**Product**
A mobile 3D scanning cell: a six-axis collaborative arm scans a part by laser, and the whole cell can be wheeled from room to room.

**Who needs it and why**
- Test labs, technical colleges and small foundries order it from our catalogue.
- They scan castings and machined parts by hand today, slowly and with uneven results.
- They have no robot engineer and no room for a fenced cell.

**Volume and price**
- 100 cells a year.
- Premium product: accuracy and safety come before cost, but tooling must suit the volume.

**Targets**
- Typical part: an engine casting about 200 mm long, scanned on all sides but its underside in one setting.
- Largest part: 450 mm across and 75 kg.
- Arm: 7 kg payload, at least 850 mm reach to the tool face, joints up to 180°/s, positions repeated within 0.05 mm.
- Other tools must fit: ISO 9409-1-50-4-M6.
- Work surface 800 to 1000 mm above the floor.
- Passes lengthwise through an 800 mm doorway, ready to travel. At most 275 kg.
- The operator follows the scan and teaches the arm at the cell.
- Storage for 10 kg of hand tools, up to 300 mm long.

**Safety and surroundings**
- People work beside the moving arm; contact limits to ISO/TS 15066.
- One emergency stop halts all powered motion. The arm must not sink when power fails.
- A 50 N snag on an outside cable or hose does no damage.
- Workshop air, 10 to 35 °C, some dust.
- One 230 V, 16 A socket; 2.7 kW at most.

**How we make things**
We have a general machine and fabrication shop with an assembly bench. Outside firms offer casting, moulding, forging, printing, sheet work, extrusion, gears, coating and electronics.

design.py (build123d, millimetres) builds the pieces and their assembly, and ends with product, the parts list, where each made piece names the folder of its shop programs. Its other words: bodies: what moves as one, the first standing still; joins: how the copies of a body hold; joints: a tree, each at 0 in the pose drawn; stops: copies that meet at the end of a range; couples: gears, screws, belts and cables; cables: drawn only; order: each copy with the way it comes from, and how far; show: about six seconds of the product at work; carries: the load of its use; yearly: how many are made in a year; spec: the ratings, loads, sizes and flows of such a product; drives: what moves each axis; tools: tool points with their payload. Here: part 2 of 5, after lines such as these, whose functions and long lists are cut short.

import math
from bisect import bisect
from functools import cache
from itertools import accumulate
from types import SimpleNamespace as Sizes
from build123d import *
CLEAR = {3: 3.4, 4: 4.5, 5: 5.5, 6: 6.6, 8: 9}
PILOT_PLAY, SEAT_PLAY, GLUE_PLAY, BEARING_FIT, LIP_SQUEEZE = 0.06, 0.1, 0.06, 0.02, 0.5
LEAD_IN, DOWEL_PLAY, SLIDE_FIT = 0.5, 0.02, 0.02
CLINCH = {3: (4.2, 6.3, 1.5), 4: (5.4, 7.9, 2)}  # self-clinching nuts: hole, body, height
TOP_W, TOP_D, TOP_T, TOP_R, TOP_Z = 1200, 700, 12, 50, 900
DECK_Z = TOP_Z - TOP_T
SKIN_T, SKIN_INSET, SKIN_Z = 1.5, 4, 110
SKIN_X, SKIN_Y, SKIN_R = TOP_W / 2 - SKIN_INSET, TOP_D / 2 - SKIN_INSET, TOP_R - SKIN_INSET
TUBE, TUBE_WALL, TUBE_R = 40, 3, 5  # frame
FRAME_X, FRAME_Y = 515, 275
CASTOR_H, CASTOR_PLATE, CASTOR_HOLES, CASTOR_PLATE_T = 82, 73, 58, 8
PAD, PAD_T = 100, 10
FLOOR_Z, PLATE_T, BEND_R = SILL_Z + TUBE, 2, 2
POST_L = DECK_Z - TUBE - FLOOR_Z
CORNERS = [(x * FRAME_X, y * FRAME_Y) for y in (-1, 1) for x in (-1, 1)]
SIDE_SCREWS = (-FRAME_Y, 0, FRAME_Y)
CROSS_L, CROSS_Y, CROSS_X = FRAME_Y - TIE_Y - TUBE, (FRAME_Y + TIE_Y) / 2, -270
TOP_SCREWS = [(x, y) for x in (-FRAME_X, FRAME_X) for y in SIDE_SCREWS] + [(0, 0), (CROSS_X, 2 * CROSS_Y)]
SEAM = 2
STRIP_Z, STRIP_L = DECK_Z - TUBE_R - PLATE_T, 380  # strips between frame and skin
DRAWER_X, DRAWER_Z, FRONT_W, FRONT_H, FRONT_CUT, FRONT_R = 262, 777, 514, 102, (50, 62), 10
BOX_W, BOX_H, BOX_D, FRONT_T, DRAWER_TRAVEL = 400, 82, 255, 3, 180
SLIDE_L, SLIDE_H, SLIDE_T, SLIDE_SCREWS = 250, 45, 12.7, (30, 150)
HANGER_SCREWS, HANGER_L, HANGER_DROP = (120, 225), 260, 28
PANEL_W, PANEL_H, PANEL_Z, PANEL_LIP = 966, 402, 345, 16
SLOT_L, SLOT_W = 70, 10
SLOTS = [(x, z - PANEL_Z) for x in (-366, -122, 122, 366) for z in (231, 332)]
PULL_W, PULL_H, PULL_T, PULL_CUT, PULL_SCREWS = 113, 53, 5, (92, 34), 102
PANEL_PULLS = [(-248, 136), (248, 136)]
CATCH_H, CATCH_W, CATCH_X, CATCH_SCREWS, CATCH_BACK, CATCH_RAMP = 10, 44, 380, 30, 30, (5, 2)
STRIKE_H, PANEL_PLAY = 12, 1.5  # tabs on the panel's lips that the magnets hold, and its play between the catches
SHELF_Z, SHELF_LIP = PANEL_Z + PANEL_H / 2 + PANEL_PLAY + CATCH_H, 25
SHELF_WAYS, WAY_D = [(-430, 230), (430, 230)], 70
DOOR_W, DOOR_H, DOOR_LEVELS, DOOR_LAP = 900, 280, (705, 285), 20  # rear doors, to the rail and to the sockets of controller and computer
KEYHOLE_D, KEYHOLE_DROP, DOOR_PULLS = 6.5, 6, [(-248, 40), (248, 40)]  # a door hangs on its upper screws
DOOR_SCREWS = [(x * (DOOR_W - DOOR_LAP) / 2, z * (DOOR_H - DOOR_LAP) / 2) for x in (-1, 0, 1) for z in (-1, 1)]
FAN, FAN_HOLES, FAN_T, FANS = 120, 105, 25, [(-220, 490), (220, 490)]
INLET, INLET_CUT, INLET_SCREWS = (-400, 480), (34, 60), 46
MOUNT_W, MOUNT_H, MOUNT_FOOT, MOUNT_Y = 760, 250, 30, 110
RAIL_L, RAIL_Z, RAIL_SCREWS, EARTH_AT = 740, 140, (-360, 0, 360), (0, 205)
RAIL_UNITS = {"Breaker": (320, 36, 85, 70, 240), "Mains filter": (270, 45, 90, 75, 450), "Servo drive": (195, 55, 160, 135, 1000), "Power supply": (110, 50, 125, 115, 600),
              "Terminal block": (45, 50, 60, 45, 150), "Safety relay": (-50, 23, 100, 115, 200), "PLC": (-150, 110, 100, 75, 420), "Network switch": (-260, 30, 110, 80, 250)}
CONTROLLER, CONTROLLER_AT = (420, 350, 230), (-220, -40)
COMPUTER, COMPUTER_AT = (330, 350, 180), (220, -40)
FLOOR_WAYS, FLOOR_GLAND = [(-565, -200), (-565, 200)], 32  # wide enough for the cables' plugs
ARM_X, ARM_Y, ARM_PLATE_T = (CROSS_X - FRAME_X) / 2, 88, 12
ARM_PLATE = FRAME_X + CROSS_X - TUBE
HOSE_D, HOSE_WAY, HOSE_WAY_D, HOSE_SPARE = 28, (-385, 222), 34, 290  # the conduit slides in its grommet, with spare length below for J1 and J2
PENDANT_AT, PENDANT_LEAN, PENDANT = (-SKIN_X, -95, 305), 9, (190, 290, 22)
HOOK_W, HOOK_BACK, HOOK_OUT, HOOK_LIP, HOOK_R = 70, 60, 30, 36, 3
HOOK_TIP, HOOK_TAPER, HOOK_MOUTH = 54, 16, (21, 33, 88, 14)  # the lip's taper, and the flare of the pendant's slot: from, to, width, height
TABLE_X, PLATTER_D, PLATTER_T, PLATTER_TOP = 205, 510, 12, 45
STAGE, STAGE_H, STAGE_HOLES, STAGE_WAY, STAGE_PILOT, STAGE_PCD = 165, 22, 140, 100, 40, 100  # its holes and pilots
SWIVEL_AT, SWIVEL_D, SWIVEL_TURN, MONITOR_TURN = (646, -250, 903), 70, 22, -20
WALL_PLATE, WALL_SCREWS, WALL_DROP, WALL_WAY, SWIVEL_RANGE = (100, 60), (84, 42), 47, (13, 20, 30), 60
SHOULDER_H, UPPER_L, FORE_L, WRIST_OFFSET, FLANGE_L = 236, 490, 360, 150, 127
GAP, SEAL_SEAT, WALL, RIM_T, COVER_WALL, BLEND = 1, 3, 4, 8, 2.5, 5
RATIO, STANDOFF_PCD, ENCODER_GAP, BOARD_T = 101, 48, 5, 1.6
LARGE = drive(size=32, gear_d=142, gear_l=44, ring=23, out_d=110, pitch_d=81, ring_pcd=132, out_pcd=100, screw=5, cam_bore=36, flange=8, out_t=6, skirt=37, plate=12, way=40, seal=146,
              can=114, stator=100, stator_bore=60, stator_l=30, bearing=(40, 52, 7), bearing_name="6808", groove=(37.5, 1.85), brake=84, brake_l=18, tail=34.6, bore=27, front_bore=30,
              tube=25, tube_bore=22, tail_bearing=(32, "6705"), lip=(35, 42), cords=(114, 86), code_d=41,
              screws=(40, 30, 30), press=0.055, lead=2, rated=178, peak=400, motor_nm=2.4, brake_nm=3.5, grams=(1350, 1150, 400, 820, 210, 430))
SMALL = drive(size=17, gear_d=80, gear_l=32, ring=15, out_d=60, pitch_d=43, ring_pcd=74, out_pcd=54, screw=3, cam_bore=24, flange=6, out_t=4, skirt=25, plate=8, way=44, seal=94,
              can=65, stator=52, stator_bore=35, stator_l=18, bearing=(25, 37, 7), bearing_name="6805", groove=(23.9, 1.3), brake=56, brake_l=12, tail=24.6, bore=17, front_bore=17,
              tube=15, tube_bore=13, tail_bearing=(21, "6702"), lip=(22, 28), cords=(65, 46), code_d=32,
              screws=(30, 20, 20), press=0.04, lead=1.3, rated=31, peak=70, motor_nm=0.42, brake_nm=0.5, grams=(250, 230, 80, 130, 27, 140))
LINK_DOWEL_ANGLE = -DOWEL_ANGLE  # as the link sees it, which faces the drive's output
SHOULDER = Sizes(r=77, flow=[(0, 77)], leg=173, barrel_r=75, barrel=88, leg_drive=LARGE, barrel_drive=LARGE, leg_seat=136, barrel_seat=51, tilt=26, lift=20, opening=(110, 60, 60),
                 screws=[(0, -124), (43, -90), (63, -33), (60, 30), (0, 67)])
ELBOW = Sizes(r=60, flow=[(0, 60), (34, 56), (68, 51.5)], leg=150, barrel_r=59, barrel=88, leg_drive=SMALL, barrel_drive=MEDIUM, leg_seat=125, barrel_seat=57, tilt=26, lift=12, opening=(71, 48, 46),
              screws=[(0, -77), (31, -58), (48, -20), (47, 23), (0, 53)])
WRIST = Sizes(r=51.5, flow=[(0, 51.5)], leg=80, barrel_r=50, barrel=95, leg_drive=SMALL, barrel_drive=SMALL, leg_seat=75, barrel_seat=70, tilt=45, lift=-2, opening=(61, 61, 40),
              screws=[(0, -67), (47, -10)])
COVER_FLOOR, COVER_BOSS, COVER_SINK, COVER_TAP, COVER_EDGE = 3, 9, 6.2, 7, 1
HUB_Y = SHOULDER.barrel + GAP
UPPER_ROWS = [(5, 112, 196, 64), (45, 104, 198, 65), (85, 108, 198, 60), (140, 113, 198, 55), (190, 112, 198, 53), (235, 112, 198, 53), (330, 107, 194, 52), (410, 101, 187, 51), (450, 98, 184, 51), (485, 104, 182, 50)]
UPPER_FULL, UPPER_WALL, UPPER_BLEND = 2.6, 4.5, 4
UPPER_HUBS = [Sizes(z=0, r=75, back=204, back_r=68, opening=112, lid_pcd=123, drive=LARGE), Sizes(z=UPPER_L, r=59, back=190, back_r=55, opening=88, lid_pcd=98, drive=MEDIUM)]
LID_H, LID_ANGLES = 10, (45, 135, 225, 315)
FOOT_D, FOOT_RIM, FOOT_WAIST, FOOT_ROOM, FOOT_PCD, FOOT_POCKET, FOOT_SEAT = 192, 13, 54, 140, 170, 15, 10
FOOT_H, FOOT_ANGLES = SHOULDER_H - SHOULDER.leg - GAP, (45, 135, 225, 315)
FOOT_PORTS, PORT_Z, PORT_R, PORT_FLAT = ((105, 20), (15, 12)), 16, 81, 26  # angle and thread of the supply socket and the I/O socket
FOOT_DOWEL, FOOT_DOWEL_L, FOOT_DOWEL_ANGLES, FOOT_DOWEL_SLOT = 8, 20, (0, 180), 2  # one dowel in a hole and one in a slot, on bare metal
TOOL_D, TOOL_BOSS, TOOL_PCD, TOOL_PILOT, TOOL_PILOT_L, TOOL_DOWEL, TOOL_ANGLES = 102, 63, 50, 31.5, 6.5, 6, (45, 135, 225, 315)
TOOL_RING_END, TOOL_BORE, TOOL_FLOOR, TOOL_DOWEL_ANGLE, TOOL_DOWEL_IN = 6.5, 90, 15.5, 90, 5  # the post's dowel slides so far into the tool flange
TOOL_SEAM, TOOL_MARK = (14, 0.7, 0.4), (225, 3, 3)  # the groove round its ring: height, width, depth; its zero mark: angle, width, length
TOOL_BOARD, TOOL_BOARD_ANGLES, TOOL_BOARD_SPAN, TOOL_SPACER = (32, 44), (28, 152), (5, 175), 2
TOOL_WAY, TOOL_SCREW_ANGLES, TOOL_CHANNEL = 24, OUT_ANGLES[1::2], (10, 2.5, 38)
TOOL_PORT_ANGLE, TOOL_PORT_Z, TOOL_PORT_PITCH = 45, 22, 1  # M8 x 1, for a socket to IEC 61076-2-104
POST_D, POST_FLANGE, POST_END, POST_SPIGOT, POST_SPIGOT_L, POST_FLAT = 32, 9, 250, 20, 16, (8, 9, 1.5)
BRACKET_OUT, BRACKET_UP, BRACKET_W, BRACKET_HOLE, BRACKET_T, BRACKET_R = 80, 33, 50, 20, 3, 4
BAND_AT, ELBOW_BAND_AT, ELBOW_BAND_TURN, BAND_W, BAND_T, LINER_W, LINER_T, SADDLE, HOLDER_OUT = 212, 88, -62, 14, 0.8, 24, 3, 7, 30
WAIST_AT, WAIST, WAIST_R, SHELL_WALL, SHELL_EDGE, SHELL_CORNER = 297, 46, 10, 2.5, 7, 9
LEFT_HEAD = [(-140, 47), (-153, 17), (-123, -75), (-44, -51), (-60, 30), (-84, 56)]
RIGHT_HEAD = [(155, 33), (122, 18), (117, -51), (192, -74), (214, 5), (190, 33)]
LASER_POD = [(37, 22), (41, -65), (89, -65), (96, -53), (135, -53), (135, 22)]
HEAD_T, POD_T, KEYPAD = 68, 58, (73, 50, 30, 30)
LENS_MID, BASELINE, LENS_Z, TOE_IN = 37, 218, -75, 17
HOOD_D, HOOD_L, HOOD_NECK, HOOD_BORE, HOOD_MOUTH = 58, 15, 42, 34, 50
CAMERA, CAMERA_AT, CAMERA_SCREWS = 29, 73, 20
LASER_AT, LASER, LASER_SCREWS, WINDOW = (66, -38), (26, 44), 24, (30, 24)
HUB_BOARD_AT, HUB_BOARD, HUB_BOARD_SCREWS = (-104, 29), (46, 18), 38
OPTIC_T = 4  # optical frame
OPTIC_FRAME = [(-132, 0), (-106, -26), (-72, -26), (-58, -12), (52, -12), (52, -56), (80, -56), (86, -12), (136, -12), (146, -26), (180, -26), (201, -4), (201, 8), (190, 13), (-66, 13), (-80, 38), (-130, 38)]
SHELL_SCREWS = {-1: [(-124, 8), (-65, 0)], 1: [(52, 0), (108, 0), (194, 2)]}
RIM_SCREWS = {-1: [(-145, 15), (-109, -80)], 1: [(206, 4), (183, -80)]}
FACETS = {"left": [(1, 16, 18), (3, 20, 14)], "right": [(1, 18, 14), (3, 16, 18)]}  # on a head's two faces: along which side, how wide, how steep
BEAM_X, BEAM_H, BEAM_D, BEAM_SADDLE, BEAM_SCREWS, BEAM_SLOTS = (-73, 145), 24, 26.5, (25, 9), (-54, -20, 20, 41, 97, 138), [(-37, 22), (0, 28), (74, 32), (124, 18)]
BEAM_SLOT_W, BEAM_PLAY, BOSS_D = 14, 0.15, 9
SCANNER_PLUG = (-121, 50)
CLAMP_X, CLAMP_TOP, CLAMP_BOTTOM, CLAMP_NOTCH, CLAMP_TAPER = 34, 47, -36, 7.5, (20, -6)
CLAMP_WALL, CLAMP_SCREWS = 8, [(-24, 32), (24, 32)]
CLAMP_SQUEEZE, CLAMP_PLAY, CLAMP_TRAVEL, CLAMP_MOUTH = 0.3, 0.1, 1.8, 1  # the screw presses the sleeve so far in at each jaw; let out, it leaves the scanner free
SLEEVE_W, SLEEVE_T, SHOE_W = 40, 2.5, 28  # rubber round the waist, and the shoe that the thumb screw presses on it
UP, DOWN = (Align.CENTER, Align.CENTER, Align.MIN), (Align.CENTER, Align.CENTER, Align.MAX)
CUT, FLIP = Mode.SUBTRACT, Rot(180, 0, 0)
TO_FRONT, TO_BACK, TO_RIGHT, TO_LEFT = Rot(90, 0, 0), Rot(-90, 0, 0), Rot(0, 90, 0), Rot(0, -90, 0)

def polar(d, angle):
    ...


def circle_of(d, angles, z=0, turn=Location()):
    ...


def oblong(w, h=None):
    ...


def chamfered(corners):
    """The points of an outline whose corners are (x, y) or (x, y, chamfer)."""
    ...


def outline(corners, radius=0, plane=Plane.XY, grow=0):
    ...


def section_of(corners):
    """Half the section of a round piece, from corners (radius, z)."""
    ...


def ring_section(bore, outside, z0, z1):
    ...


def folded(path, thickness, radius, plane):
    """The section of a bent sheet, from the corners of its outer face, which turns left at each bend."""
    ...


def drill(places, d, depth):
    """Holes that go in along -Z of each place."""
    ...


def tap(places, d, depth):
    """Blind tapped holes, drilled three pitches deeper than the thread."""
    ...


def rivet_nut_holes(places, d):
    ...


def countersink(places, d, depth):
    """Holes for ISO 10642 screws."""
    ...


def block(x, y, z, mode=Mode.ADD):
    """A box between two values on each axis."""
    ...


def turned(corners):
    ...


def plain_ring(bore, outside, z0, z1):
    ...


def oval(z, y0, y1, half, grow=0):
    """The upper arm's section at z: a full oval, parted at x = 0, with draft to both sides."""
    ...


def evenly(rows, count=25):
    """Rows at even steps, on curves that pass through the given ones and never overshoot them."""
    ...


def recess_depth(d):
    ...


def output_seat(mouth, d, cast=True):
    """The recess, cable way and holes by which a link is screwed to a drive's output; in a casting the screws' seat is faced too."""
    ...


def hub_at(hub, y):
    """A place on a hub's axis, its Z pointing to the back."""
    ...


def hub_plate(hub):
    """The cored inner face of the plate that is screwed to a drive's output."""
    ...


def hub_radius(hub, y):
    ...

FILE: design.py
@cache
def upper_arm_body():
    with BuildPart() as body:
        loft([oval(*row) for row in evenly(UPPER_ROWS)])
        for hub in UPPER_HUBS:
            with Locations(hub_at(hub, HUB_Y)):
                Cone(hub.r, hub.back_r, hub.back - HUB_Y, align=UP, rotation=(0, 0, 45 if hub.z else -45))
        fillet([e for e in body.edges().filter_by(GeomType.BSPLINE) if abs(e.center().X) > 1], UPPER_BLEND)
    return body.part


@cache
def upper_arm_room():
    with BuildPart() as room:
        loft([oval(*row, grow=-UPPER_WALL) for row in evenly(UPPER_ROWS)])
        for hub in UPPER_HUBS:
            drill([hub_at(hub, hub_plate(hub))], 2 * hub_radius(hub, hub_plate(hub)) - 1, hub.r)
            with Locations(hub_at(hub, hub_plate(hub))):
                Cone(hub_radius(hub, hub_plate(hub)) - WALL, hub_radius(hub, hub.back - RIM_T) - WALL, hub.back - RIM_T - hub_plate(hub), align=UP, rotation=(0, 0, 90 if hub.z else -90))
                Cylinder(hub.opening / 2, hub.back - hub_plate(hub), align=UP)
    return room.part


def make_upper_arm():
    with BuildPart() as arm:
        add(upper_arm_body())
        add(upper_arm_room(), mode=CUT)
        for hub in UPPER_HUBS:
            output_seat(hub_at(hub, HUB_Y) * FLIP, hub.drive)
            tap([hub_at(hub, hub.back) * at for at in circle_of(hub.lid_pcd, LID_ANGLES)], 3, COVER_TAP)
    return arm.part


def arm_lid(hub):
    with BuildPart() as lid:
        Cylinder(hub.back_r, LID_H, align=UP)
        fillet(lid.edges().sort_by(Axis.Z)[-1], LID_H - 2)
        drill([FLIP], hub.opening, LID_H - COVER_WALL)
        drill(circle_of(hub.lid_pcd, LID_ANGLES, LID_H), CLEAR[3], LID_H)
        drill(circle_of(hub.lid_pcd, LID_ANGLES, LID_H), COVER_SINK, LID_H - COVER_FLOOR)
    return lid.part


def make_shoulder_lid(): return arm_lid(UPPER_HUBS[0])
def make_elbow_lid(): return arm_lid(UPPER_HUBS[1])


FOOT_FLOOR = FOOT_H - recess_depth(LARGE)
FOOT_DOWELS, FOOT_DOWEL_DEPTH = [polar(FOOT_PCD, a) for a in FOOT_DOWEL_ANGLES], FOOT_DOWEL_L - TOP_T + 1
FOOT_FLARE = ((FOOT_WAIST - FOOT_RIM) ** 2 + (FOOT_D / 2 - SHOULDER.r) ** 2) / (FOOT_D - 2 * SHOULDER.r)
FOOT_SECTION = [(LARGE.out_d / 2, FOOT_H, LEAD_IN), (SHOULDER.r, FOOT_H, LEAD_IN), (SHOULDER.r, FOOT_WAIST), (FOOT_D / 2, FOOT_RIM), (FOOT_D / 2, 0, LEAD_IN), (FOOT_ROOM / 2, 0, LEAD_IN),
                (FOOT_ROOM / 2, FOOT_FLOOR - LARGE.plate), (LARGE.way / 2, FOOT_FLOOR - LARGE.plate, 1), (LARGE.way / 2, FOOT_FLOOR), (LARGE.out_d / 2, FOOT_FLOOR)]


def foot_port(angle):
    return Rot(0, 0, angle) * Pos(PORT_R, 0, PORT_Z) * TO_RIGHT


def make_foot():
    with BuildPart() as foot:
        with BuildSketch(Plane.XZ):
            with BuildLine():
                points = chamfered(FOOT_SECTION)
                waist = points.index((SHOULDER.r, FOOT_WAIST))
                Polyline(*points[waist + 1:], *points[:waist + 1])
                RadiusArc(points[waist], points[waist + 1], -FOOT_FLARE)
            make_face()
        revolve(axis=Axis.Z)
        output_seat(Pos(0, 0, FOOT_H), LARGE, cast=False)
        with BuildSketch(Plane.XY.offset(FOOT_SEAT)):
            for angle in FOOT_ANGLES:
                with Locations(polar(FOOT_PCD + 20, angle)):
                    SlotCenterToCenter(20, FOOT_POCKET, rotation=angle)
        extrude(amount=FOOT_H, mode=CUT)
        drill(circle_of(FOOT_PCD, FOOT_ANGLES, FOOT_SEAT), CLEAR[8], FOOT_SEAT)
        with BuildSketch():
            with Locations(FOOT_DOWELS[0]):
                Circle((FOOT_DOWEL + DOWEL_PLAY) / 2)
            with Locations(FOOT_DOWELS[1]):
                SlotCenterToCenter(FOOT_DOWEL_SLOT, FOOT_DOWEL + DOWEL_PLAY)
        extrude(amount=FOOT_DOWEL_DEPTH, mode=CUT)
        for angle, thread in FOOT_PORTS:
            drill([foot_port(angle) * FLIP], PORT_FLAT, FOOT_D / 2 - PORT_R)
            drill([foot_port(angle)], thread, PORT_R - FOOT_ROOM / 2 + 2)
    return foot.part


def make_supply_socket():
    """M23 hybrid socket, for 48 V and the signals, on an M20 x 1.5 thread."""
    return turned([(0, -10), (10, -10), (10, 0), (12.5, 0), (12.5, 8, 0.5), (11.5, 8), (11.5, 22, 0.5), (0, 22)])


def make_supply_plug():
    return turned([(0, 22), (11.5, 22), (11.5, 10), (13, 10, 0.5), (13, 30, 0.5), (11.5, 30), (11.5, 54), (7, 66), (0, 66)])


# The tool flange has its face at z = 0 and reaches up to the wrist.
TOOL_H, TOOL_SEAT = FLANGE_L - WRIST.leg - GAP, FLANGE_L - WRIST.leg_seat - SMALL.out_z
TOOL_SECTION = [(TOOL_BORE / 2, TOOL_H, 0.3), (TOOL_D / 2, TOOL_H, LEAD_IN), (TOOL_D / 2, TOOL_RING_END, 2), (TOOL_BOSS / 2, TOOL_RING_END), (TOOL_BOSS / 2, 0, LEAD_IN), (TOOL_PILOT / 2, 0, LEAD_IN),
                (TOOL_PILOT / 2, TOOL_PILOT_L), (TOOL_WAY / 2, TOOL_PILOT_L), (TOOL_WAY / 2, TOOL_SEAT), (SMALL.out_d / 2, TOOL_SEAT), (SMALL.out_d / 2, TOOL_FLOOR, LEAD_IN), (TOOL_BORE / 2, TOOL_FLOOR)]
TOOL_PORT = Rot(0, 0, TOOL_PORT_ANGLE) * Pos(TOOL_D / 2 - 1, 0, TOOL_PORT_Z) * TO_RIGHT
TOOL_SINK = 3.5


def make_tool_flange():
    with BuildPart() as flange:
        revolve(section_of(TOOL_SECTION), Axis.Z)
        revolve(ring_section(TOOL_D - 2 * TOOL_SEAM[2], TOOL_D, TOOL_SEAM[0], TOOL_SEAM[0] + TOOL_SEAM[1]), Axis.Z, mode=CUT)
        drill(circle_of(TOOL_D, TOOL_MARK[:1], TOOL_H), *TOOL_MARK[1:])
        drill(circle_of(SMALL.out_pcd, TOOL_SCREW_ANGLES, 0, FLIP), CLEAR[3], TOOL_SEAT)
        drill(circle_of(SMALL.out_pcd, TOOL_SCREW_ANGLES, 0, FLIP), 6, TOOL_SINK)
        drill(circle_of(TOOL_PCD, TOOL_ANGLES, 0, FLIP), 6, TOOL_SEAT)
        drill(circle_of(TOOL_PCD, [TOOL_DOWEL_ANGLE], 0, FLIP), TOOL_DOWEL + DOWEL_PLAY, TOOL_SEAT)
        drill(circle_of(SMALL.out_pcd, [LINK_DOWEL_ANGLE], TOOL_SEAT), SMALL.screw + DOWEL_PLAY, 3.5)
        tap(circle_of(sum(TOOL_BOARD), [a + 180 for a in TOOL_BOARD_ANGLES], TOOL_FLOOR), 3, 5.5)
        with BuildSketch(Plane.XY.offset(TOOL_SEAT - TOOL_CHANNEL[1])):
            with Locations((-TOOL_CHANNEL[2] / 2, 0)):
                SlotCenterToCenter(TOOL_CHANNEL[2], TOOL_CHANNEL[0])
        extrude(amount=TOOL_FLOOR, mode=CUT)
        drill([TOOL_PORT * FLIP], 16, 2)
        drill([TOOL_PORT], 8, 6)
    return flange.part


def make_tool_socket():
    return turned([(0, -6), (4, -6), (4, 0), (6, 0), (6, 3), (4, 3), (4, 9), (3, 9), (3, 3), (0, 3)])


def make_tool_board():
    (inner, outer), (start, end) = TOOL_BOARD, TOOL_BOARD_SPAN
    with BuildPart() as board:
        with BuildSketch():
            Circle(outer)
            Circle(inner, mode=CUT)
            Polygon((0, 0), *[polar(4 * outer, a) for a in (start, 90, end)], align=None, mode=Mode.INTERSECT)
        extrude(amount=BOARD_T)
        drill(circle_of(inner + outer, TOOL_BOARD_ANGLES, BOARD_T), 3.2, BOARD_T)
    return board.part


def make_board_spacer():
    return plain_ring(3.2, 6, 0, TOOL_SPACER)


# ================================================================ Post, clamp and hose fittings
POST_L_OUT = POST_END - FLANGE_L - BRACKET_T
POST_PILOT = BRACKET_T + TOOL_PILOT_L - 1
POST_SECTION = [(0, POST_PILOT), ((TOOL_PILOT - PILOT_PLAY) / 2, POST_PILOT, LEAD_IN), ((TOOL_PILOT - PILOT_PLAY) / 2, 0), (TOOL_BOSS / 2, 0, LEAD_IN), (TOOL_BOSS / 2, -POST_FLANGE, LEAD_IN),
                (POST_D / 2, -POST_FLANGE, 1), (POST_D / 2, -POST_L_OUT, LEAD_IN), ((POST_SPIGOT - PILOT_PLAY) / 2, -POST_L_OUT), ((POST_SPIGOT - PILOT_PLAY) / 2, -POST_L_OUT - POST_SPIGOT_L, LEAD_IN),
                (0, -POST_L_OUT - POST_SPIGOT_L)]


def make_tool_post():
    middle, width, depth = POST_FLAT
    with BuildPart() as post:
        revolve(section_of(POST_SECTION), Axis.Z)
        drill(circle_of(TOOL_PCD, TOOL_ANGLES), CLEAR[6], POST_FLANGE)
        drill(circle_of(TOOL_PCD, [TOOL_DOWEL_ANGLE]), TOOL_DOWEL, POST_FLANGE)
        with Locations((0, POST_SPIGOT - depth, -POST_L_OUT - middle)):
            Box(POST_SPIGOT, POST_SPIGOT, width, mode=CUT)
    return post.part


def make_hose_bracket():
    with BuildPart() as bracket:
        extrude(folded([(-BRACKET_OUT, BRACKET_UP), (-BRACKET_OUT, 0), (0, 0)], BRACKET_T, BRACKET_R, Plane.XZ), BRACKET_W / 2, both=True)
        Cylinder(TOOL_BOSS / 2, BRACKET_T, align=UP)
        drill([Pos(0, 0, BRACKET_T)], TOOL_PILOT + 0.5, BRACKET_T)
        drill(circle_of(TOOL_PCD, [*TOOL_ANGLES, TOOL_DOWEL_ANGLE], BRACKET_T), CLEAR[6], BRACKET_T)
        drill([Pos(-BRACKET_OUT, 0, BRACKET_HOLE) * TO_LEFT], CLEAR[5], BRACKET_T)
    return bracket.part


CLAMP_HALF, CLAMP_GRIP = WAIST / 2 + SLEEVE_T + CLAMP_PLAY, WAIST / 2 + SLEEVE_T - CLAMP_SQUEEZE
CLAMP_SET, CLAMP_SHOE = CLAMP_TOP - POST_FLAT[0], -CLAMP_GRIP - PLATE_T
CLAMP_JAW = CLAMP_SHOE - CLAMP_TRAVEL


def clamp_outline(plane=Plane.XY):
    half = [(CLAMP_TAPER[0], CLAMP_BOTTOM), (CLAMP_X, CLAMP_TAPER[1]), (CLAMP_X, CLAMP_TOP)]
    with BuildSketch(plane) as sketch:
        Polygon(*half, *[(-x, z) for x, z in half[::-1]], align=None)
        with Locations((-CLAMP_X, CLAMP_TOP), (CLAMP_X, CLAMP_TOP)):
            Circle(CLAMP_NOTCH, mode=CUT)
    return sketch.sketch


def make_clamp_body():
    with BuildPart() as body:
        extrude(clamp_outline(Plane.XZ.offset(CLAMP_HALF)), 2 * CLAMP_HALF + CLAMP_WALL, dir=(0, 1, 0))
        block((-2 * CLAMP_X, 2 * CLAMP_X), (-CLAMP_HALF, CLAMP_HALF), (CLAMP_JAW, CLAMP_GRIP), CUT)
        chamfer(body.edges().filter_by(Axis.X).group_by(Axis.Y)[0].filter_by_position(Axis.Z, CLAMP_JAW - 1, CLAMP_GRIP + 1), CLAMP_MOUTH)
        drill([Pos(0, 0, CLAMP_TOP)], POST_SPIGOT, POST_SPIGOT_L + 1)
        tap([Pos(x, -CLAMP_HALF, z) * TO_FRONT for x, z in CLAMP_SCREWS], 5, 10)
        drill([Pos(0, CLAMP_HALF + CLAMP_WALL, CLAMP_SET) * TO_BACK], 6, CLAMP_HALF + CLAMP_WALL)
        drill([Pos(0, 0, CLAMP_BOTTOM) * FLIP], 6, -CLAMP_BOTTOM)
    return body.part


def make_clamp_plate():
    with BuildPart() as plate:
        extrude(clamp_outline(), CLAMP_WALL)
        drill([Pos(*p, CLAMP_WALL) for p in CLAMP_SCREWS], CLEAR[5], CLAMP_WALL)
        drill([Pos(*p, CLAMP_WALL) for p in CLAMP_SCREWS], 10, 5)
    return plate.part


def make_clamp_sleeve():
    with BuildPart() as sleeve:
        with BuildSketch(Plane.YZ):
            RectangleRounded(WAIST + 2 * SLEEVE_T, WAIST + 2 * SLEEVE_T, WAIST_R + SLEEVE_T)
            RectangleRounded(WAIST, WAIST, WAIST_R, mode=CUT)
        extrude(amount=SLEEVE_W / 2, both=True)
    return sleeve.part


def make_clamp_shoe():
    with BuildPart() as shoe:
        with BuildSketch():
            RectangleRounded(SLEEVE_W, SHOE_W, 3)
        extrude(amount=PLATE_T)
    return shoe.part


def make_thumb_screw():
    return turned([(0, 0), (3, 0), (3, -13), (7, -13), (7, -26, 3), (0, -26)])


def band_section(round_arm, grow):
    row = next(r for r in UPPER_ROWS[::-1] if r[0] < BAND_AT)
    if round_arm:
        return Face(Wire.make_circle(ELBOW.flow[-1][1] + grow))
    return oval(0, (row[1] - row[2]) / 2, (row[2] - row[1]) / 2, row[3], grow)


def band_reach(round_arm):
    return round(band_section(round_arm, 0).bounding_box().max.X, 1) + LINER_T + BAND_T


def make_band_liner(round_arm):
    with BuildPart() as liner:
        extrude(band_section(round_arm, LINER_T), LINER_W / 2, both=True)
        extrude(band_section(round_arm, -0.3), LINER_W / 2, both=True, mode=CUT)
    return liner.part


def saddle_at(round_arm):
    return Pos(-band_reach(round_arm) - SADDLE, 0, 0) * TO_LEFT


def make_band_clamp(round_arm):
    """Worm-drive band with a tapped saddle; the worm lies opposite."""
    r = band_reach(round_arm)
    with BuildPart() as band:
        extrude(band_section(round_arm, LINER_T + BAND_T), BAND_W / 2, both=True)
        block((-r - SADDLE, -r + 3), (-9, 9), (-BAND_W / 2, BAND_W / 2))
        with Locations(Pos(r + 3, 0, 0) * TO_FRONT):
            Cylinder(5, 22)
            Cylinder(3.5, 18, align=UP)
        extrude(band_section(round_arm, LINER_T), BAND_W, both=True, mode=CUT)
        drill([saddle_at(round_arm)], 5, SADDLE)
    return band.part


def make_hose_holder():
    """Conduit holder with a latched lid; the hose runs along X, above the foot at z = 0."""
    with BuildPart() as holder:
        with BuildSketch(Plane.YZ):
            with Locations((0, HOLDER_OUT)):
                Circle(HOSE_D / 2 + 6)
            Rectangle(26, HOLDER_OUT, align=(Align.CENTER, Align.MIN))
        extrude(amount=15, both=True)
        block((-11, 11), (6, 16), (HOLDER_OUT + 10, HOLDER_OUT + 31))
        with Locations(Pos(0, 0, HOLDER_OUT) * TO_RIGHT):
            Cylinder(HOSE_D / 2 + 0.5, 30, mode=CUT)
        drill([Pos(0, 0, 2 * HOLDER_OUT)], 10, 2 * HOLDER_OUT - 4)
        drill([Pos(0, 0, 4)], CLEAR[5], 4)
    return holder.part


# ================================================================ Scanner
def lens_at(side):
    """The mouth of a lens hood, its Z pointing back into the scanner."""
    return Pos(LENS_MID + side * BASELINE / 2, 0, LENS_Z) * Rot(0, side * TOE_IN, 0)


PLUG_AT = Pos(SCANNER_PLUG[0], 0, SCANNER_PLUG[1]) * Rot(0, -9, 0)
POD_FLOOR = min(z for _, z in LASER_POD)


def facet_planes(corners, facets, wall):
    """The bevels on a head's front and back, each along one side of its outline."""
    for k, width, slope in facets:
        a, b = (Vector(x, 0, z) for x, z in corners[k:k + 2])
        out, lean = Vector(0, 1, 0).cross((b - a).normalized()), math.radians(slope)
        for face in (-1, 1):
            normal = out * math.sin(lean) + Vector(0, face * math.cos(lean), 0)
            yield Plane(a - out * width + Vector(0, face * HEAD_T / 2, 0) - normal * wall, z_dir=normal)


@cache
def scanner_body(wall):
    with BuildPart() as body:
        for corners, thick, facets in ((LEFT_HEAD, HEAD_T, FACETS["left"]), (RIGHT_HEAD, HEAD_T, FACETS["right"]), (LASER_POD, POD_T, [])):
            with BuildPart() as lobe:
                extrude(outline(corners, SHELL_CORNER - wall, Plane.XZ, -wall), thick / 2 - wall, both=True)
                fillet([e for f in lobe.faces().filter_by(Axis.Y) for e in f.edges()], SHELL_EDGE - wall)
                for plane in facet_planes(corners, facets, wall):
                    split(bisect_by=plane, keep=Keep.BOTTOM)
        for x, grow in ((-72, 14), (-54, 5), (-34, 0)):
            with BuildSketch(Plane.YZ.offset(x)):
                RectangleRounded(WAIST + grow - 2 * wall, WAIST + 1.5 * grow - 2 * wall, WAIST_R - wall)
        loft()
        with BuildSketch(Plane.YZ.offset(-34)):
            RectangleRounded(WAIST - 2 * wall, WAIST - 2 * wall, WAIST_R - wall)
        extrude(amount=84)
        if not wall:
            with BuildSketch(Plane.XY.offset(WAIST / 2 - 2)):
                with Locations((KEYPAD[0], 0)):
                    RectangleRounded(KEYPAD[1] + 4, KEYPAD[2] + 4, 8)
            extrude(amount=KEYPAD[3] - WAIST / 2 + 2, taper=15)
            for side in (-1, 1):
                with Locations(lens_at(side) * Pos(side * (HOOD_D / 2 + 3), 0, 0)):
                    Box(20, 44, HOOD_L + 6, align=UP)
    return body.part

def scanner_shell(side, back):
    """A quarter of the scanner's shell: left or right of the waist's middle, front or back."""
    bosses = [Pos(x, CAMERA / 2 + OPTIC_T * back, z) * (TO_FRONT if back else TO_BACK) for x, z in SHELL_SCREWS[side]]
    rim = [Pos(x, 0, z) * (TO_FRONT if back else TO_BACK) for x, z in RIM_SCREWS[side]]
    with BuildPart() as room:
        add(scanner_body(SHELL_WALL))
        with Locations(*bosses, *rim):
            Cylinder(BOSS_D / 2, HEAD_T, align=DOWN, mode=CUT)
    with BuildPart() as shell:
        add(scanner_body(0))
        add(room.part, mode=CUT)
        drill([lens_at(side) * Pos(0, 0, HOOD_L)], HOOD_D + 0.6, HOOD_L + 5)
        drill([lens_at(side) * Pos(0, 0, HOOD_L + 8)], HOOD_NECK + 0.2, 9)
        drill([PLUG_AT * Pos(0, 0, 3)], 12.2, 10)
        with Locations((LASER_AT[0], 0, POD_FLOOR)):
            Box(WINDOW[0] - 6, WINDOW[1] - 6, 4 * SHELL_WALL, mode=CUT)
            Box(WINDOW[0] + 0.4, WINDOW[1] + 0.4, 2.4, mode=CUT)
        block((0, -side * 300), (-50, 50), (-100, 100), CUT)
        block((-300, 300), (0, -50 if back else 50), (-100, 100), CUT)
        if back:
            drill(bosses, CLEAR[3], HEAD_T)
            drill([at * Pos(0, 0, -4) for at in bosses], COVER_SINK, HEAD_T)
            drill(rim, 2.3, 14)
        else:
            with Locations(*bosses):
                Cylinder(BOSS_D / 2, CAMERA / 2, align=DOWN)
            drill(bosses, 2.3, 12)
            drill(rim, CLEAR[3], HEAD_T)
            drill([at * Pos(0, 0, -4) for at in rim], COVER_SINK, HEAD_T)
    return shell.part


def make_scanner_left_front(): return scanner_shell(-1, False)
def make_scanner_left_back(): return scanner_shell(-1, True)
def make_scanner_right_front(): return scanner_shell(1, False)
def make_scanner_right_back(): return scanner_shell(1, True)


def camera_screws(side):
    return [((at := (lens_at(side) * Pos(0, 0, CAMERA_AT + z * CAMERA_SCREWS / 2)).position).X, at.Z) for z in (-1, 1)]


LASER_HOLES = [(LASER_AT[0], LASER_AT[1] + z * LASER_SCREWS / 2) for z in (-1, 1)]
HUB_BOARD_HOLES = [(HUB_BOARD_AT[0] + x * HUB_BOARD_SCREWS / 2, HUB_BOARD_AT[1]) for x in (-1, 1)]
OPTIC_SCREWS = [*camera_screws(-1), *camera_screws(1), *LASER_HOLES, *[(x, 0) for x in BEAM_SCREWS]]
BEAM_BOSSES = [p for p in SHELL_SCREWS[-1] + SHELL_SCREWS[1] if BEAM_X[0] < p[0] < BEAM_X[1]]


def make_optical_frame():
    with BuildPart() as frame:
        extrude(outline(OPTIC_FRAME, 3), OPTIC_T)
        drill([Pos(*p, OPTIC_T) for p in [*OPTIC_SCREWS, *SHELL_SCREWS[-1], *SHELL_SCREWS[1]]], CLEAR[3], OPTIC_T)
        drill([Pos(*p, OPTIC_T) for p in HUB_BOARD_HOLES], 3, OPTIC_T)
    return frame.part


def beam_outline():
    (flat, ramp), saddle = BEAM_SADDLE, WAIST / 2 - SHELL_WALL - BEAM_PLAY
    half = [(BEAM_X[0], BEAM_H / 2), (-flat - ramp, BEAM_H / 2), (-flat, saddle), (flat, saddle), (flat + ramp, BEAM_H / 2), (BEAM_X[1], BEAM_H / 2)]
    return outline(half + [(x, -y) for x, y in half[::-1]], 8)


def make_optical_beam():
    """Its back, at z = 0, is screwed to the frame. Its saddle fills the waist, so that the clamp bears on metal through the shells' walls."""
    with BuildPart() as beam:
        extrude(beam_outline(), BEAM_D)
        with BuildSketch():
            for x, length in BEAM_SLOTS:
                with Locations((x, 0)):
                    SlotOverall(length, BEAM_SLOT_W)
        extrude(amount=BEAM_D, mode=CUT)
        drill([Pos(*p) * FLIP for p in BEAM_BOSSES], BOSS_D + 1, BEAM_D)
        tap([Pos(x, 0) * FLIP for x in BEAM_SCREWS], 3, 7)
    return beam.part


HOOD_SECTION = [(HOOD_BORE / 2, HOOD_L + 5), (HOOD_NECK / 2, HOOD_L + 5, LEAD_IN), (HOOD_NECK / 2, HOOD_L), (HOOD_D / 2, HOOD_L, 1.5), (HOOD_D / 2, 0, 1), (HOOD_MOUTH / 2, 0, LEAD_IN),
                (HOOD_MOUTH / 2, 9), (HOOD_BORE / 2, 9)]
CAMERA_HOLES = [Pos(0, CAMERA / 2, CAMERA_AT + z * CAMERA_SCREWS / 2) * TO_BACK for z in (-1, 1)], 3, 5
PROJECTOR_HOLES = [Pos(0, CAMERA / 2, z * LASER_SCREWS / 2) * TO_BACK for z in (-1, 1)], 3, 5


def make_lens_hood():
    return turned(HOOD_SECTION)


def make_led_ring():
    with BuildPart() as ring:
        revolve(ring_section(HOOD_BORE, HOOD_MOUTH - 0.2, 7.4, 9), Axis.Z)
        with Locations(*circle_of((HOOD_BORE + HOOD_MOUTH) / 2, range(0, 360, 45), 7.4)):
            Cylinder(2, 3, align=DOWN)
    return ring.part


def make_camera():
    with BuildPart() as camera:
        revolve(section_of([(0, 13), (11, 12), (11, 10), (14, 10), (14, 30), (13, 30), (13, 36), (14, 36), (14, 50), (12, 50), (12, CAMERA_AT), (0, CAMERA_AT)]), Axis.Z)
        with Locations((0, 0, CAMERA_AT)):
            Box(CAMERA, CAMERA, CAMERA + 1)
        drill(*CAMERA_HOLES)
    return camera.part


def make_laser_projector():
    with BuildPart() as laser:
        Box(LASER[0], CAMERA, LASER[1])
        drill([Pos(x, 0, -LASER[1] / 2) * FLIP for x in (-8, 0, 8)], 6, 3)
        drill(*PROJECTOR_HOLES)
    return laser.part


def make_laser_window():
    with BuildPart() as window:
        Box(*WINDOW, 1.2, align=UP)
    return window.part


def make_camera_hub():
    with BuildPart() as hub:
        Box(*HUB_BOARD, BOARD_T, align=UP)
        Box(24, 12, 6, align=UP)
        drill([Pos(x * HUB_BOARD_SCREWS / 2, 0, BOARD_T) for x in (-1, 1)], 3.2, BOARD_T)
    return hub.part


def make_scanner_plug():
    return turned([(0, -7), (7.5, -7), (7.5, -4.2), (6, -4.2), (6, 0.6), (7.5, 0.6), (7, 14), (4.5, 34), (0, 34)])


# ================================================================ Cabinet
def box_tube(length, w=TUBE, h=TUBE, wall=TUBE_WALL, r=TUBE_R):
    with BuildPart() as tube:
        with BuildSketch(Plane.YZ):
            RectangleRounded(w, h, r)
            RectangleRounded(w - 2 * wall, h - 2 * wall, max(r - wall, 0.5), mode=CUT)
        extrude(amount=length / 2, both=True)
    return tube.part


LONG_L, SIDE_L, STUB_L = 2 * FRAME_X - TUBE, 2 * FRAME_Y + TUBE, SKIN_X - SKIN_T - PAD_T - FRAME_X - TUBE / 2


def make_long_rail(): return box_tube(LONG_L)
def make_sill_rail(): return box_tube(SIDE_L)
def make_post(): return box_tube(POST_L)
def make_monitor_stub(): return box_tube(STUB_L)


def make_side_rail():
    with BuildPart() as rail:
        add(box_tube(SIDE_L))
        rivet_nut_holes([Pos(x, 0, TUBE / 2) for x in SIDE_SCREWS], 6)
    return rail.part


def make_cross_rail():
    with BuildPart() as rail:
        add(box_tube(CROSS_L))
        rivet_nut_holes([Pos(-CROSS_Y, 0, TUBE / 2)], 6)
    return rail.part


def tapped_plate(w, h, thickness, holes, d, way=None):
    with BuildPart() as plate:
        with BuildSketch():
            RectangleRounded(w, h, 3)
        extrude(amount=thickness)
        drill([Pos(*p, thickness) for p in holes], d, thickness)
        if way:
            drill([Pos(way[0], 0, thickness)], way[1], thickness)
    return plate.part


FOOT_BOLTS = [polar(FOOT_PCD, a) for a in FOOT_ANGLES]


def make_castor_pad(): return tapped_plate(PAD, PAD, PAD_T, oblong(CASTOR_HOLES), 6)
def make_arm_plate(): return tapped_plate(ARM_PLATE, ARM_PLATE, ARM_PLATE_T, FOOT_BOLTS, 8)
def make_monitor_pad(): return tapped_plate(*WALL_PLATE, PAD_T, oblong(*WALL_SCREWS), 6, WALL_WAY)


def deck_outline():
    with BuildSketch() as sketch:
        RectangleRounded(2 * (SKIN_X - SKIN_T), 2 * (SKIN_Y - SKIN_T), SKIN_R - SKIN_T)
    return sketch.sketch


def unit_feet(size):
    return oblong(size[0] + 20, size[1] - 40)


CATCH_HOLES = [(side * CATCH_X + x * CATCH_SCREWS / 2, CATCH_BACK - SKIN_Y) for side in (-1, 1) for x in (-1, 1)]
UNIT_HOLES = [(at[0] + x, at[1] + y) for size, at in ((CONTROLLER, CONTROLLER_AT), (COMPUTER, COMPUTER_AT)) for x, y in unit_feet(size)]


def make_floor():
    with BuildPart() as floor:
        with BuildSketch():
            add(deck_outline())
            with Locations(*CORNERS):
                RectangleRounded(TUBE + SEAM, TUBE + SEAM, TUBE_R, mode=CUT)
        extrude(amount=PLATE_T)
        drill([Pos(*p, PLATE_T) for p in CATCH_HOLES + UNIT_HOLES], CLINCH[4][0], PLATE_T)
        drill([Pos(*p, PLATE_T) for p in FLOOR_WAYS], FLOOR_GLAND + 0.5, PLATE_T)
    return floor.part


def make_front_strip():
    """Carries a skin's top edge on the frame; its ends are set back for the monitor pad."""
    with BuildPart() as strip:
        with BuildSketch():
            add(deck_outline())
            with Locations((0, -FRAME_Y - TUBE / 2)):
                Rectangle(TOP_W, TOP_D, align=(Align.CENTER, Align.MIN), mode=CUT)
            with Locations(*[(side * SKIN_X, -FRAME_Y - TUBE / 2) for side in (-1, 1)]):
                RectangleRounded(TUBE, 16, 3, mode=CUT)
        extrude(amount=PLATE_T)
    return strip.part


def make_side_strip():
    with BuildPart() as strip:
        block((FRAME_X + TUBE / 2, SKIN_X - SKIN_T), (-STRIP_L / 2, STRIP_L / 2), (0, PLATE_T))
    return strip.part


FRONT_OUTLINE = [(-FRONT_W / 2, -FRONT_H / 2), (FRONT_W / 2, -FRONT_H / 2), (FRONT_W / 2, FRONT_H / 2 - FRONT_CUT[1]), (FRONT_W / 2 - FRONT_CUT[0], FRONT_H / 2),
                 (FRONT_CUT[0] - FRONT_W / 2, FRONT_H / 2), (-FRONT_W / 2, FRONT_H / 2 - FRONT_CUT[1])]


def front_cutouts(plane):
    """The openings in the front skin: two drawers, one turned half round, and the service panel."""
    with BuildSketch(plane) as sketch:
        for side in (-1, 1):
            with Locations(Pos(side * DRAWER_X, DRAWER_Z) * Rot(0, 0, 90 + 90 * side)):
                add(outline(FRONT_OUTLINE, FRONT_R + SEAM, grow=SEAM))
        with Locations((0, PANEL_Z)):
            RectangleRounded(PANEL_W + 2 * SEAM, PANEL_H + 2 * SEAM, SEAM)
    return sketch.sketch


def rear_cutouts(plane):
    with BuildSketch(plane) as sketch:
        with Locations(*[(0, z) for z in DOOR_LEVELS]):
            RectangleRounded(DOOR_W - 2 * DOOR_LAP, DOOR_H - 2 * DOOR_LAP, 8)
        with Locations(INLET):
            RectangleRounded(*INLET_CUT, 2)
        with Locations(*FANS):
            with GridLocations(0, 12, 1, 8):
                SlotOverall(FAN_HOLES - 12, 8)
            with GridLocations(FAN_HOLES, FAN_HOLES, 2, 2):
                Circle(CLEAR[4] / 2)
        with Locations(*REAR_NUTS):
            Circle(CLINCH[3][0] / 2)
    return sketch.sketch


SKIN_FACE = Plane.XZ.offset(SKIN_Y)
WALL_Z = SWIVEL_AT[2] - WALL_DROP
REAR_NUTS = [(x, level + z) for level in DOOR_LEVELS for x, z in DOOR_SCREWS] + [(INLET[0] + x * INLET_SCREWS / 2, INLET[1]) for x in (-1, 1)]


def skin_section():
    return folded([(-SKIN_X, 0), (-SKIN_X, -SKIN_Y), (SKIN_X, -SKIN_Y), (SKIN_X, 0)], SKIN_T, SKIN_R - SKIN_T, Plane.XY.offset(SKIN_Z))


def make_front_skin():
    with BuildPart() as skin:
        extrude(skin_section(), DECK_Z - SKIN_Z, dir=(0, 0, 1))
        extrude(front_cutouts(SKIN_FACE), SKIN_T, dir=(0, 1, 0), mode=CUT)
        drill([Pos(SKIN_X, SWIVEL_AT[1] + y, WALL_Z + z) * TO_RIGHT for y, z in oblong(*WALL_SCREWS)], CLEAR[6], SKIN_T)
        drill([Pos(SKIN_X, SWIVEL_AT[1] + WALL_WAY[0], WALL_Z) * TO_RIGHT], WALL_WAY[2], SKIN_T)
    return skin.part


def make_rear_skin():
    with BuildPart() as skin:
        extrude(skin_section(), DECK_Z - SKIN_Z, dir=(0, 0, 1))
        extrude(rear_cutouts(SKIN_FACE), SKIN_T, dir=(0, 1, 0), mode=CUT)
    return skin.part


def make_rear_door():
    with BuildPart() as door:
        add(tapped_plate(DOOR_W, DOOR_H, SKIN_T, DOOR_SCREWS, CLEAR[3]))
        with BuildSketch():
            with Locations(*[(x, z - KEYHOLE_DROP) for x, z in DOOR_SCREWS if z > 0]):
                Circle(KEYHOLE_D / 2)
                Rectangle(CLEAR[3], KEYHOLE_DROP, align=(Align.CENTER, Align.MIN))
        extrude(amount=SKIN_T, mode=CUT)
        for x, z in DOOR_PULLS:
            extrude(pull_cutout(Plane((x, z, 0))), SKIN_T, mode=CUT)
    return door.part


STAGE_BOLTS = [(TABLE_X + x, y) for x, y in oblong(STAGE_HOLES)]
ARM_BOLTS, ARM_DOWELS = ([(ARM_X + x, ARM_Y + y) for x, y in points] for points in (FOOT_BOLTS, FOOT_DOWELS))


def make_worktop():
    with BuildPart() as top:
        with BuildSketch():
            RectangleRounded(TOP_W, TOP_D, TOP_R)
        extrude(amount=-TOP_T)
        chamfer(top.faces().sort_by(Axis.Z)[-1].edges(), 0.8)
        countersink([Pos(*p) for p in TOP_SCREWS], 6, TOP_T)
        drill([Pos(*p) for p in ARM_BOLTS], CLEAR[8], TOP_T)
        drill([Pos(*p) for p in ARM_DOWELS], FOOT_DOWEL, TOP_T)
        drill([Pos(*p) for p in STAGE_BOLTS], 6, TOP_T)
        drill([Pos(TABLE_X, 0)], STAGE_WAY, TOP_T)
        drill([Pos(*HOSE_WAY)], HOSE_WAY_D, TOP_T)
    return top.part


def channel(width, depth, thickness, plane):
    return folded([(-width / 2, depth), (-width / 2, 0), (width / 2, 0), (width / 2, depth)], thickness, BEND_R, plane)


def pull_cutout(plane):
    with BuildSketch(plane) as sketch:
        RectangleRounded(*PULL_CUT, 3)
        with GridLocations(PULL_SCREWS, 0, 2, 1):
            Circle(CLEAR[3] / 2)
    return sketch.sketch


CORNER_RELIEF = BEND_R + SKIN_T + 0.5
STRIKE_OUT = CORNER_RELIEF


def make_service_panel():
    with BuildPart() as panel:
        extrude(channel(PANEL_W, PANEL_LIP, SKIN_T, Plane.XZ), PANEL_H / 2 - CORNER_RELIEF, both=True)
        extrude(channel(PANEL_H, PANEL_LIP, SKIN_T, Plane.YZ), PANEL_W / 2 - CORNER_RELIEF, both=True)
        edge, tab, lip = PANEL_H / 2, PANEL_H / 2 - STRIKE_H, PANEL_LIP + STRIKE_OUT
        for x in (-CATCH_X, CATCH_X):
            extrude(folded([(-tab, lip), (-edge, lip), (-edge, 0), (edge, 0), (edge, lip), (tab, lip)], SKIN_T, BEND_R, Plane.YZ.offset(x)), CATCH_W / 2, both=True)
        with BuildSketch():
            with Locations(*[(x, -z) for x, z in SLOTS]):
                SlotOverall(SLOT_L, SLOT_W)
        extrude(amount=SKIN_T, mode=CUT)
        for x, z in PANEL_PULLS:
            extrude(pull_cutout(Plane((x, -z, 0))), SKIN_T, mode=CUT)
    return panel.part


def make_drawer_front():
    with BuildPart() as front:
        extrude(outline(FRONT_OUTLINE, FRONT_R), FRONT_T)
        extrude(pull_cutout(Plane.XY), FRONT_T, mode=CUT)
    return front.part


SLIDE_BACK = 3.5


def make_drawer_box():
    with BuildPart() as box:
        extrude(channel(BOX_W, BOX_H, SKIN_T, Plane.XZ), BOX_D - CORNER_RELIEF, dir=(0, 1, 0))
        extrude(folded([(0, 0), (BOX_D, 0), (BOX_D, BOX_H)], SKIN_T, BEND_R, Plane.YZ), BOX_W / 2 - CORNER_RELIEF, both=True)
        drill([Pos(BOX_W / 2, SLIDE_BACK + y, BOX_H / 2) * TO_RIGHT for y in SLIDE_SCREWS], CLEAR[4], BOX_W)
    return box.part


HANGER_H = DECK_Z - TUBE - DRAWER_Z + HANGER_DROP


def make_slide_hanger():
    with BuildPart() as hanger:
        extrude(outline([(0, -HANGER_DROP), (HANGER_L, -HANGER_DROP), (HANGER_L, HANGER_H - HANGER_DROP), (0, HANGER_H - HANGER_DROP)], 3), PLATE_T)
        drill([Pos(x, 0, PLATE_T) for x in HANGER_SCREWS], CLEAR[4], PLATE_T)
    return hanger.part


SLIDE_OUTER_HOLES = [Pos(0, y, 0) * TO_LEFT for y in HANGER_SCREWS], 4, 4.5
SLIDE_INNER_HOLES = [Pos(SLIDE_T, y, 0) * TO_RIGHT for y in SLIDE_SCREWS], 4, 5.5


def make_slide_outer():
    with BuildPart() as slide:
        block((0, SLIDE_T - 1), (0, SLIDE_L), (-SLIDE_H / 2, SLIDE_H / 2))
        block((4.5, 10), (0, SLIDE_L - 4), (-19, 19), CUT)
        block((10, SLIDE_T), (0, SLIDE_L - 4), (-12, 12), CUT)
        block((4.5, 6.5), (2, 8), (-3, 3))
        drill(*SLIDE_OUTER_HOLES)
    return slide.part


def make_slide_inner():
    with BuildPart() as slide:
        block((4.55, 9.95), (0, SLIDE_L - 4), (-18.95, 18.95))
        block((9.95, SLIDE_T), (0, SLIDE_L - 4), (-11.5, 11.5))
        block((4.5, 6.7), (0, 8 + DRAWER_TRAVEL), (-3.2, 3.2), CUT)
        drill(*SLIDE_INNER_HOLES)
    return slide.part


PULL_HOLES = [Pos(x * PULL_SCREWS / 2, 0, 0) * FLIP for x in (-1, 1)], 3, 4


def make_recessed_pull():
    with BuildPart() as pull:
        with BuildSketch():
            RectangleRounded(PULL_W, PULL_H, 4)
        extrude(amount=PULL_T)
        chamfer(pull.faces().sort_by(Axis.Z)[-1].edges(), 2)
        with BuildSketch():
            RectangleRounded(PULL_CUT[0] - 0.6, PULL_CUT[1] - 0.6, 3)
        extrude(amount=-16)
        with BuildSketch(Plane.XY.offset(PULL_T)):
            with Locations((0, -4)):
                RectangleRounded(84, 22, 3)
        extrude(amount=-PULL_T - 14.5, mode=CUT)
        drill(*PULL_HOLES)
    return pull.part


def make_pull_liner():
    with BuildPart() as liner:
        with BuildSketch(Plane.XY.offset(-14.5)):
            with Locations((0, -4)):
                RectangleRounded(84, 22, 3)
        extrude(amount=PULL_T + 13.5)
        block((-41, 41), (-14, 6), (-13.5, PULL_T), CUT)
    return liner.part


def make_magnet_catch():
    """A ledge with a ramp for the panel's lip, and the magnet behind it."""
    face, back, top = PANEL_LIP + STRIKE_OUT, CATCH_BACK + 8, CATCH_H + STRIKE_H
    with BuildPart() as catch:
        extrude(outline([(3, 0), (back, 0), (back, top), (face, top), (face, CATCH_H), (3 + CATCH_RAMP[0], CATCH_H), (3, CATCH_H - CATCH_RAMP[1])], plane=Plane.YZ), CATCH_W / 2, both=True)
        drill([Pos(x * CATCH_SCREWS / 2, CATCH_BACK, top) for x in (-1, 1)], CLEAR[4], top)
        drill([Pos(x * CATCH_SCREWS / 2, CATCH_BACK, top) for x in (-1, 1)], 8.5, top - 5)
    return catch.part


SHELF_Y = (SKIN_T - SKIN_Y, FRAME_Y + TUBE / 2)


def make_shelf():
    with BuildPart() as shelf:
        extrude(channel(LONG_L, SHELF_LIP, PLATE_T, Plane.XZ.offset(-SHELF_Y[0])), SHELF_Y[1] - SHELF_Y[0], dir=(0, 1, 0))
        drill([Pos(*p, PLATE_T) for p in CATCH_HOLES], CLINCH[4][0], PLATE_T)
        drill([Pos(*p, PLATE_T) for p in SHELF_WAYS], WAY_D, PLATE_T)
    return shelf.part


def make_mounting_plate():
    with BuildPart() as plate:
        extrude(folded([(0, MOUNT_H), (0, 0), (MOUNT_FOOT, 0)], PLATE_T, BEND_R, Plane.YZ), MOUNT_W / 2, both=True)
        drill([Pos(x, PLATE_T, RAIL_Z) * TO_BACK for x in RAIL_SCREWS], CLINCH[4][0], PLATE_T)
    return plate.part


def make_earth_lug():
    with BuildPart() as lug:
        Cylinder(5, 1, align=UP)
        block((0, 9), (-2, 2), (0, 1))
        block((8, 16), (-2.2, 2.2), (0, 4.4))
        drill([Pos(0, 0, 1)], 5.3, 1)
    return lug.part


def make_din_rail():
    """Top-hat rail 35 x 7.5 to EN 60715."""
    half = [(13.5, 0), (13.5, 6.5), (17.5, 6.5), (17.5, 7.5), (12.5, 7.5), (12.5, 1)]
    with BuildPart() as rail:
        extrude(outline(half + [(-y, z) for y, z in half[::-1]], plane=Plane.YZ), RAIL_L / 2, both=True)
        drill([Pos(x, 0, 1) for x in RAIL_SCREWS], CLEAR[4], 1)
    return rail.part


def make_rail_unit(name):
    _, width, height, depth, _ = RAIL_UNITS[name]
    with BuildPart() as unit:
        block((-width / 2, width / 2), (-height / 2, height / 2), (4, 0.75 * depth))
        block((-width / 2, width / 2), (-height / 4, height / 4), (4, depth))
        block((-width, width), (-17.5, 17.5), (0, 7.5), CUT)
    return unit.part


def make_floor_unit(size):
    """A case with two bolting lugs, and its sockets at the back."""
    width, depth, height = size
    with BuildPart() as unit:
        Box(width, depth, height, align=UP)
        fillet(unit.edges().filter_by(Axis.Y).group_by(Axis.Z)[-1], 6)
        Box(width + 40, depth, 3, align=UP)
        with Locations(*[Pos(x, depth / 2, height / 2) * TO_BACK for x in range(-120, 121, 60)]):
            Cylinder(11, 10, align=UP)
        drill([Pos(*p, 3) for p in unit_feet(size)], CLEAR[4], 3)
    return unit.part


FAN_TAPS = [Pos(*p) * FLIP for p in oblong(FAN_HOLES)], 4, 10


def make_fan():
    with BuildPart() as fan:
        with BuildSketch():
            RectangleRounded(FAN, FAN, 6)
            Circle(FAN / 2 - 2, mode=CUT)
            Circle(22)
        extrude(amount=FAN_T)
        for angle in (45, 135):
            Box(FAN, 5, 3, align=UP, rotation=(0, 0, angle))
        with Locations(*[Rot(0, 0, a) * Pos(38, 0, 14) * Rot(35, 0, 0) for a in range(0, 360, 72)]):
            Box(35, 26, 1.5)
        drill(*FAN_TAPS)
    return fan.part


def make_mains_inlet():
    with BuildPart() as inlet:
        Box(INLET_SCREWS + 10, INLET_CUT[1] + 8, 3, align=UP)
        Box(INLET_CUT[0] - 2, INLET_CUT[1] - 2, 35, align=DOWN)
        block((-12, 12), (-24, -6), (-14, 3), CUT)
        block((-11, 11), (8, 24), (3, 7))
        drill([Pos(x * INLET_SCREWS / 2, 0, 3) for x in (-1, 1)], CLEAR[3], 3)
    return inlet.part


def make_grommet(hole, thickness, bore):
    r = hole / 2
    return turned([(bore / 2, -1.5), (r + 1.5, -1.5, 0.8), (r + 1.5, 0), (r, 0), (r, thickness), (r + 3, thickness), (r + 3, thickness + 2, 1), (bore / 2, thickness + 2)])


def make_castor_plate():
    with BuildPart() as plate:
        with BuildSketch(Plane.XY.offset(CASTOR_H)):
            RectangleRounded(CASTOR_PLATE, CASTOR_PLATE, 6)
        extrude(amount=-CASTOR_PLATE_T)
        drill([Pos(*p, CASTOR_H) for p in oblong(CASTOR_HOLES)], CLEAR[6], CASTOR_PLATE_T)
    return plate.part


def make_castor_body():
    """Levelling castor: housing with windows for the thumb wheel, and the wheel's fork."""
    top = CASTOR_H - CASTOR_PLATE_T
    with BuildPart() as body:
        revolve(section_of([(30, 10), (40, 10, 3), (42, 24), (40, 34), (32, 64), (32, top), (0, top), (0, 62), (30, 62)]), Axis.Z)
        for angle in (-48, 48):
            with Locations(Rot(0, 0, angle) * Pos(0, -35, 47)):
                Box(38, 24, 28, mode=CUT)
        extrude(outline([(31, 16), (66, 16, 6), (66, 50, 14), (31, 50)], plane=Plane.YZ), 18, both=True)
        block((-13, 13), (30, 70), (0, 54), CUT)
    return body.part


def make_castor_foot():
    return turned([(0, 0), (29.5, 0, 3), (29.5, 44, 6), (8, 44), (8, 50), (0, 50)])


def make_castor_nut():
    with BuildPart() as nut:
        with BuildSketch(Plane.XY.offset(50)):
            Circle(29)
            with PolarLocations(30, 12):
                Circle(3, mode=CUT)
        extrude(amount=12)
    return nut.part


def make_castor_wheel():
    with BuildPart() as wheel:
        with Locations(Pos(0, 56, 28) * TO_RIGHT):
            Cylinder(25, 24)
            Cylinder(6, 26)
    return wheel.part


def make_pendant_hook():
    with BuildPart() as hook:
        extrude(folded([(0, HOOK_BACK), (0, 0), (HOOK_OUT, 0), (HOOK_OUT, HOOK_LIP)], PLATE_T, HOOK_R, Plane.XZ), HOOK_W / 2, both=True)
        for side in (-1, 1):
            corner = [(side * HOOK_W / 2, HOOK_LIP - HOOK_TAPER), (side * HOOK_W / 2, HOOK_LIP), (side * HOOK_TIP / 2, HOOK_LIP)]
            extrude(outline(corner, plane=Plane.YZ.offset(HOOK_OUT)), PLATE_T, dir=(-1, 0, 0), mode=CUT)
    return hook.part


PENDANT_FACE = Pos(92, 0, 104) * Rot(0, PENDANT_LEAN, 0) * TO_RIGHT
PENDANT_CORD = PENDANT_FACE * Pos(PENDANT[1] / 2 - 2, 60, -PENDANT[2] / 2) * TO_RIGHT


def make_pendant():
    """Teach pendant: a slab with the screen, a body behind it with a slot for the hook, and a hand strap."""
    width, height, thick = PENDANT
    with BuildPart() as pendant:
        extrude(outline([(x, y, 28) for x, y in (oblong(height, width)[k] for k in (0, 1, 3, 2))], 8, Plane(PENDANT_FACE)), -thick)
        fillet(pendant.edges().filter_by(Plane(PENDANT_FACE)), 5)
        with BuildPart() as body:
            extrude(outline([(PLATE_T, PLATE_T), (62, PLATE_T), (92, 185), (PLATE_T, 185)], 10, Plane.XZ), 68, both=True)
            fillet([e for side in body.faces().filter_by(Axis.Y) for e in side.edges()], 8)
        with Locations(PENDANT_FACE * Pos(-92, 0, -thick - 8)):
            Box(30, 110, 24)
        with BuildSketch(Plane.XY.offset(88)):
            with Locations((48, 0)):
                RectangleRounded(60, width - 4, 20)
                RectangleRounded(54, width - 10, 17, mode=CUT)
        extrude(amount=22)
        block((HOOK_OUT - PLATE_T - 0.2, HOOK_OUT + 0.2), (-HOOK_W / 2 - 1, HOOK_W / 2 + 1), (0, HOOK_LIP + 2), CUT)
        near, far, mouth, flare = HOOK_MOUTH
        for z, x, across in ((PLATE_T, (near, far), mouth), (PLATE_T + flare, (HOOK_OUT - PLATE_T - 0.2, HOOK_OUT + 0.2), HOOK_W + 2)):
            with BuildSketch(Plane.XY.offset(z)):
                with Locations((sum(x) / 2, 0)):
                    Rectangle(x[1] - x[0], across)
        loft(mode=CUT)
        with Locations(PENDANT_CORD):
            Cone(6, 4, 16, align=UP)
        with Locations(PENDANT_FACE * Pos(10, 0, 0)):
            Box(218, 136, 2, mode=CUT)
    return pendant.part


def make_stop_button():
    return turned([(0, 0), (8, 0), (8, 7), (14, 7), (14, 16, 3), (0, 16)])


# ================================================================ Turntable
STAGE_TOP = PLATTER_TOP - PLATTER_T
STAGE_TAPS = circle_of(STAGE_PCD, range(0, 360, 60), STAGE_TOP), 6, 12


def make_stage_case():
    """Hollow rotary stage with its home sensor, gearbox and servo motor."""
    with BuildPart() as case:
        with BuildSketch():
            RectangleRounded(STAGE, STAGE, 6)
        extrude(amount=STAGE_H)
        block((-STAGE / 2 - 16, -STAGE / 2), (-75, -50), (4, 18))
        revolve(section_of([(0, 4), (60.05, 4), (60.05, 9.95), (63.05, 9.95), (63.05, 16.05), (60.05, 16.05), (60.05, STAGE_H), (0, STAGE_H)]), Axis.Z, mode=CUT)
        Cylinder(STAGE_WAY / 2 - 0.5, TOP_T, align=DOWN)
        Cylinder(40, 80, align=DOWN)
        with BuildSketch(Plane.XY.offset(-80)):
            RectangleRounded(60, 60, 7)
        extrude(amount=-135)
        block((-10, 10), (30, 42), (-205, -165))
        drill([Pos(*p, STAGE_H) for p in oblong(STAGE_HOLES)], CLEAR[6], STAGE_H)
        drill([Pos(*p, STAGE_H) for p in oblong(STAGE_HOLES)], 11, 7)
    return case.part
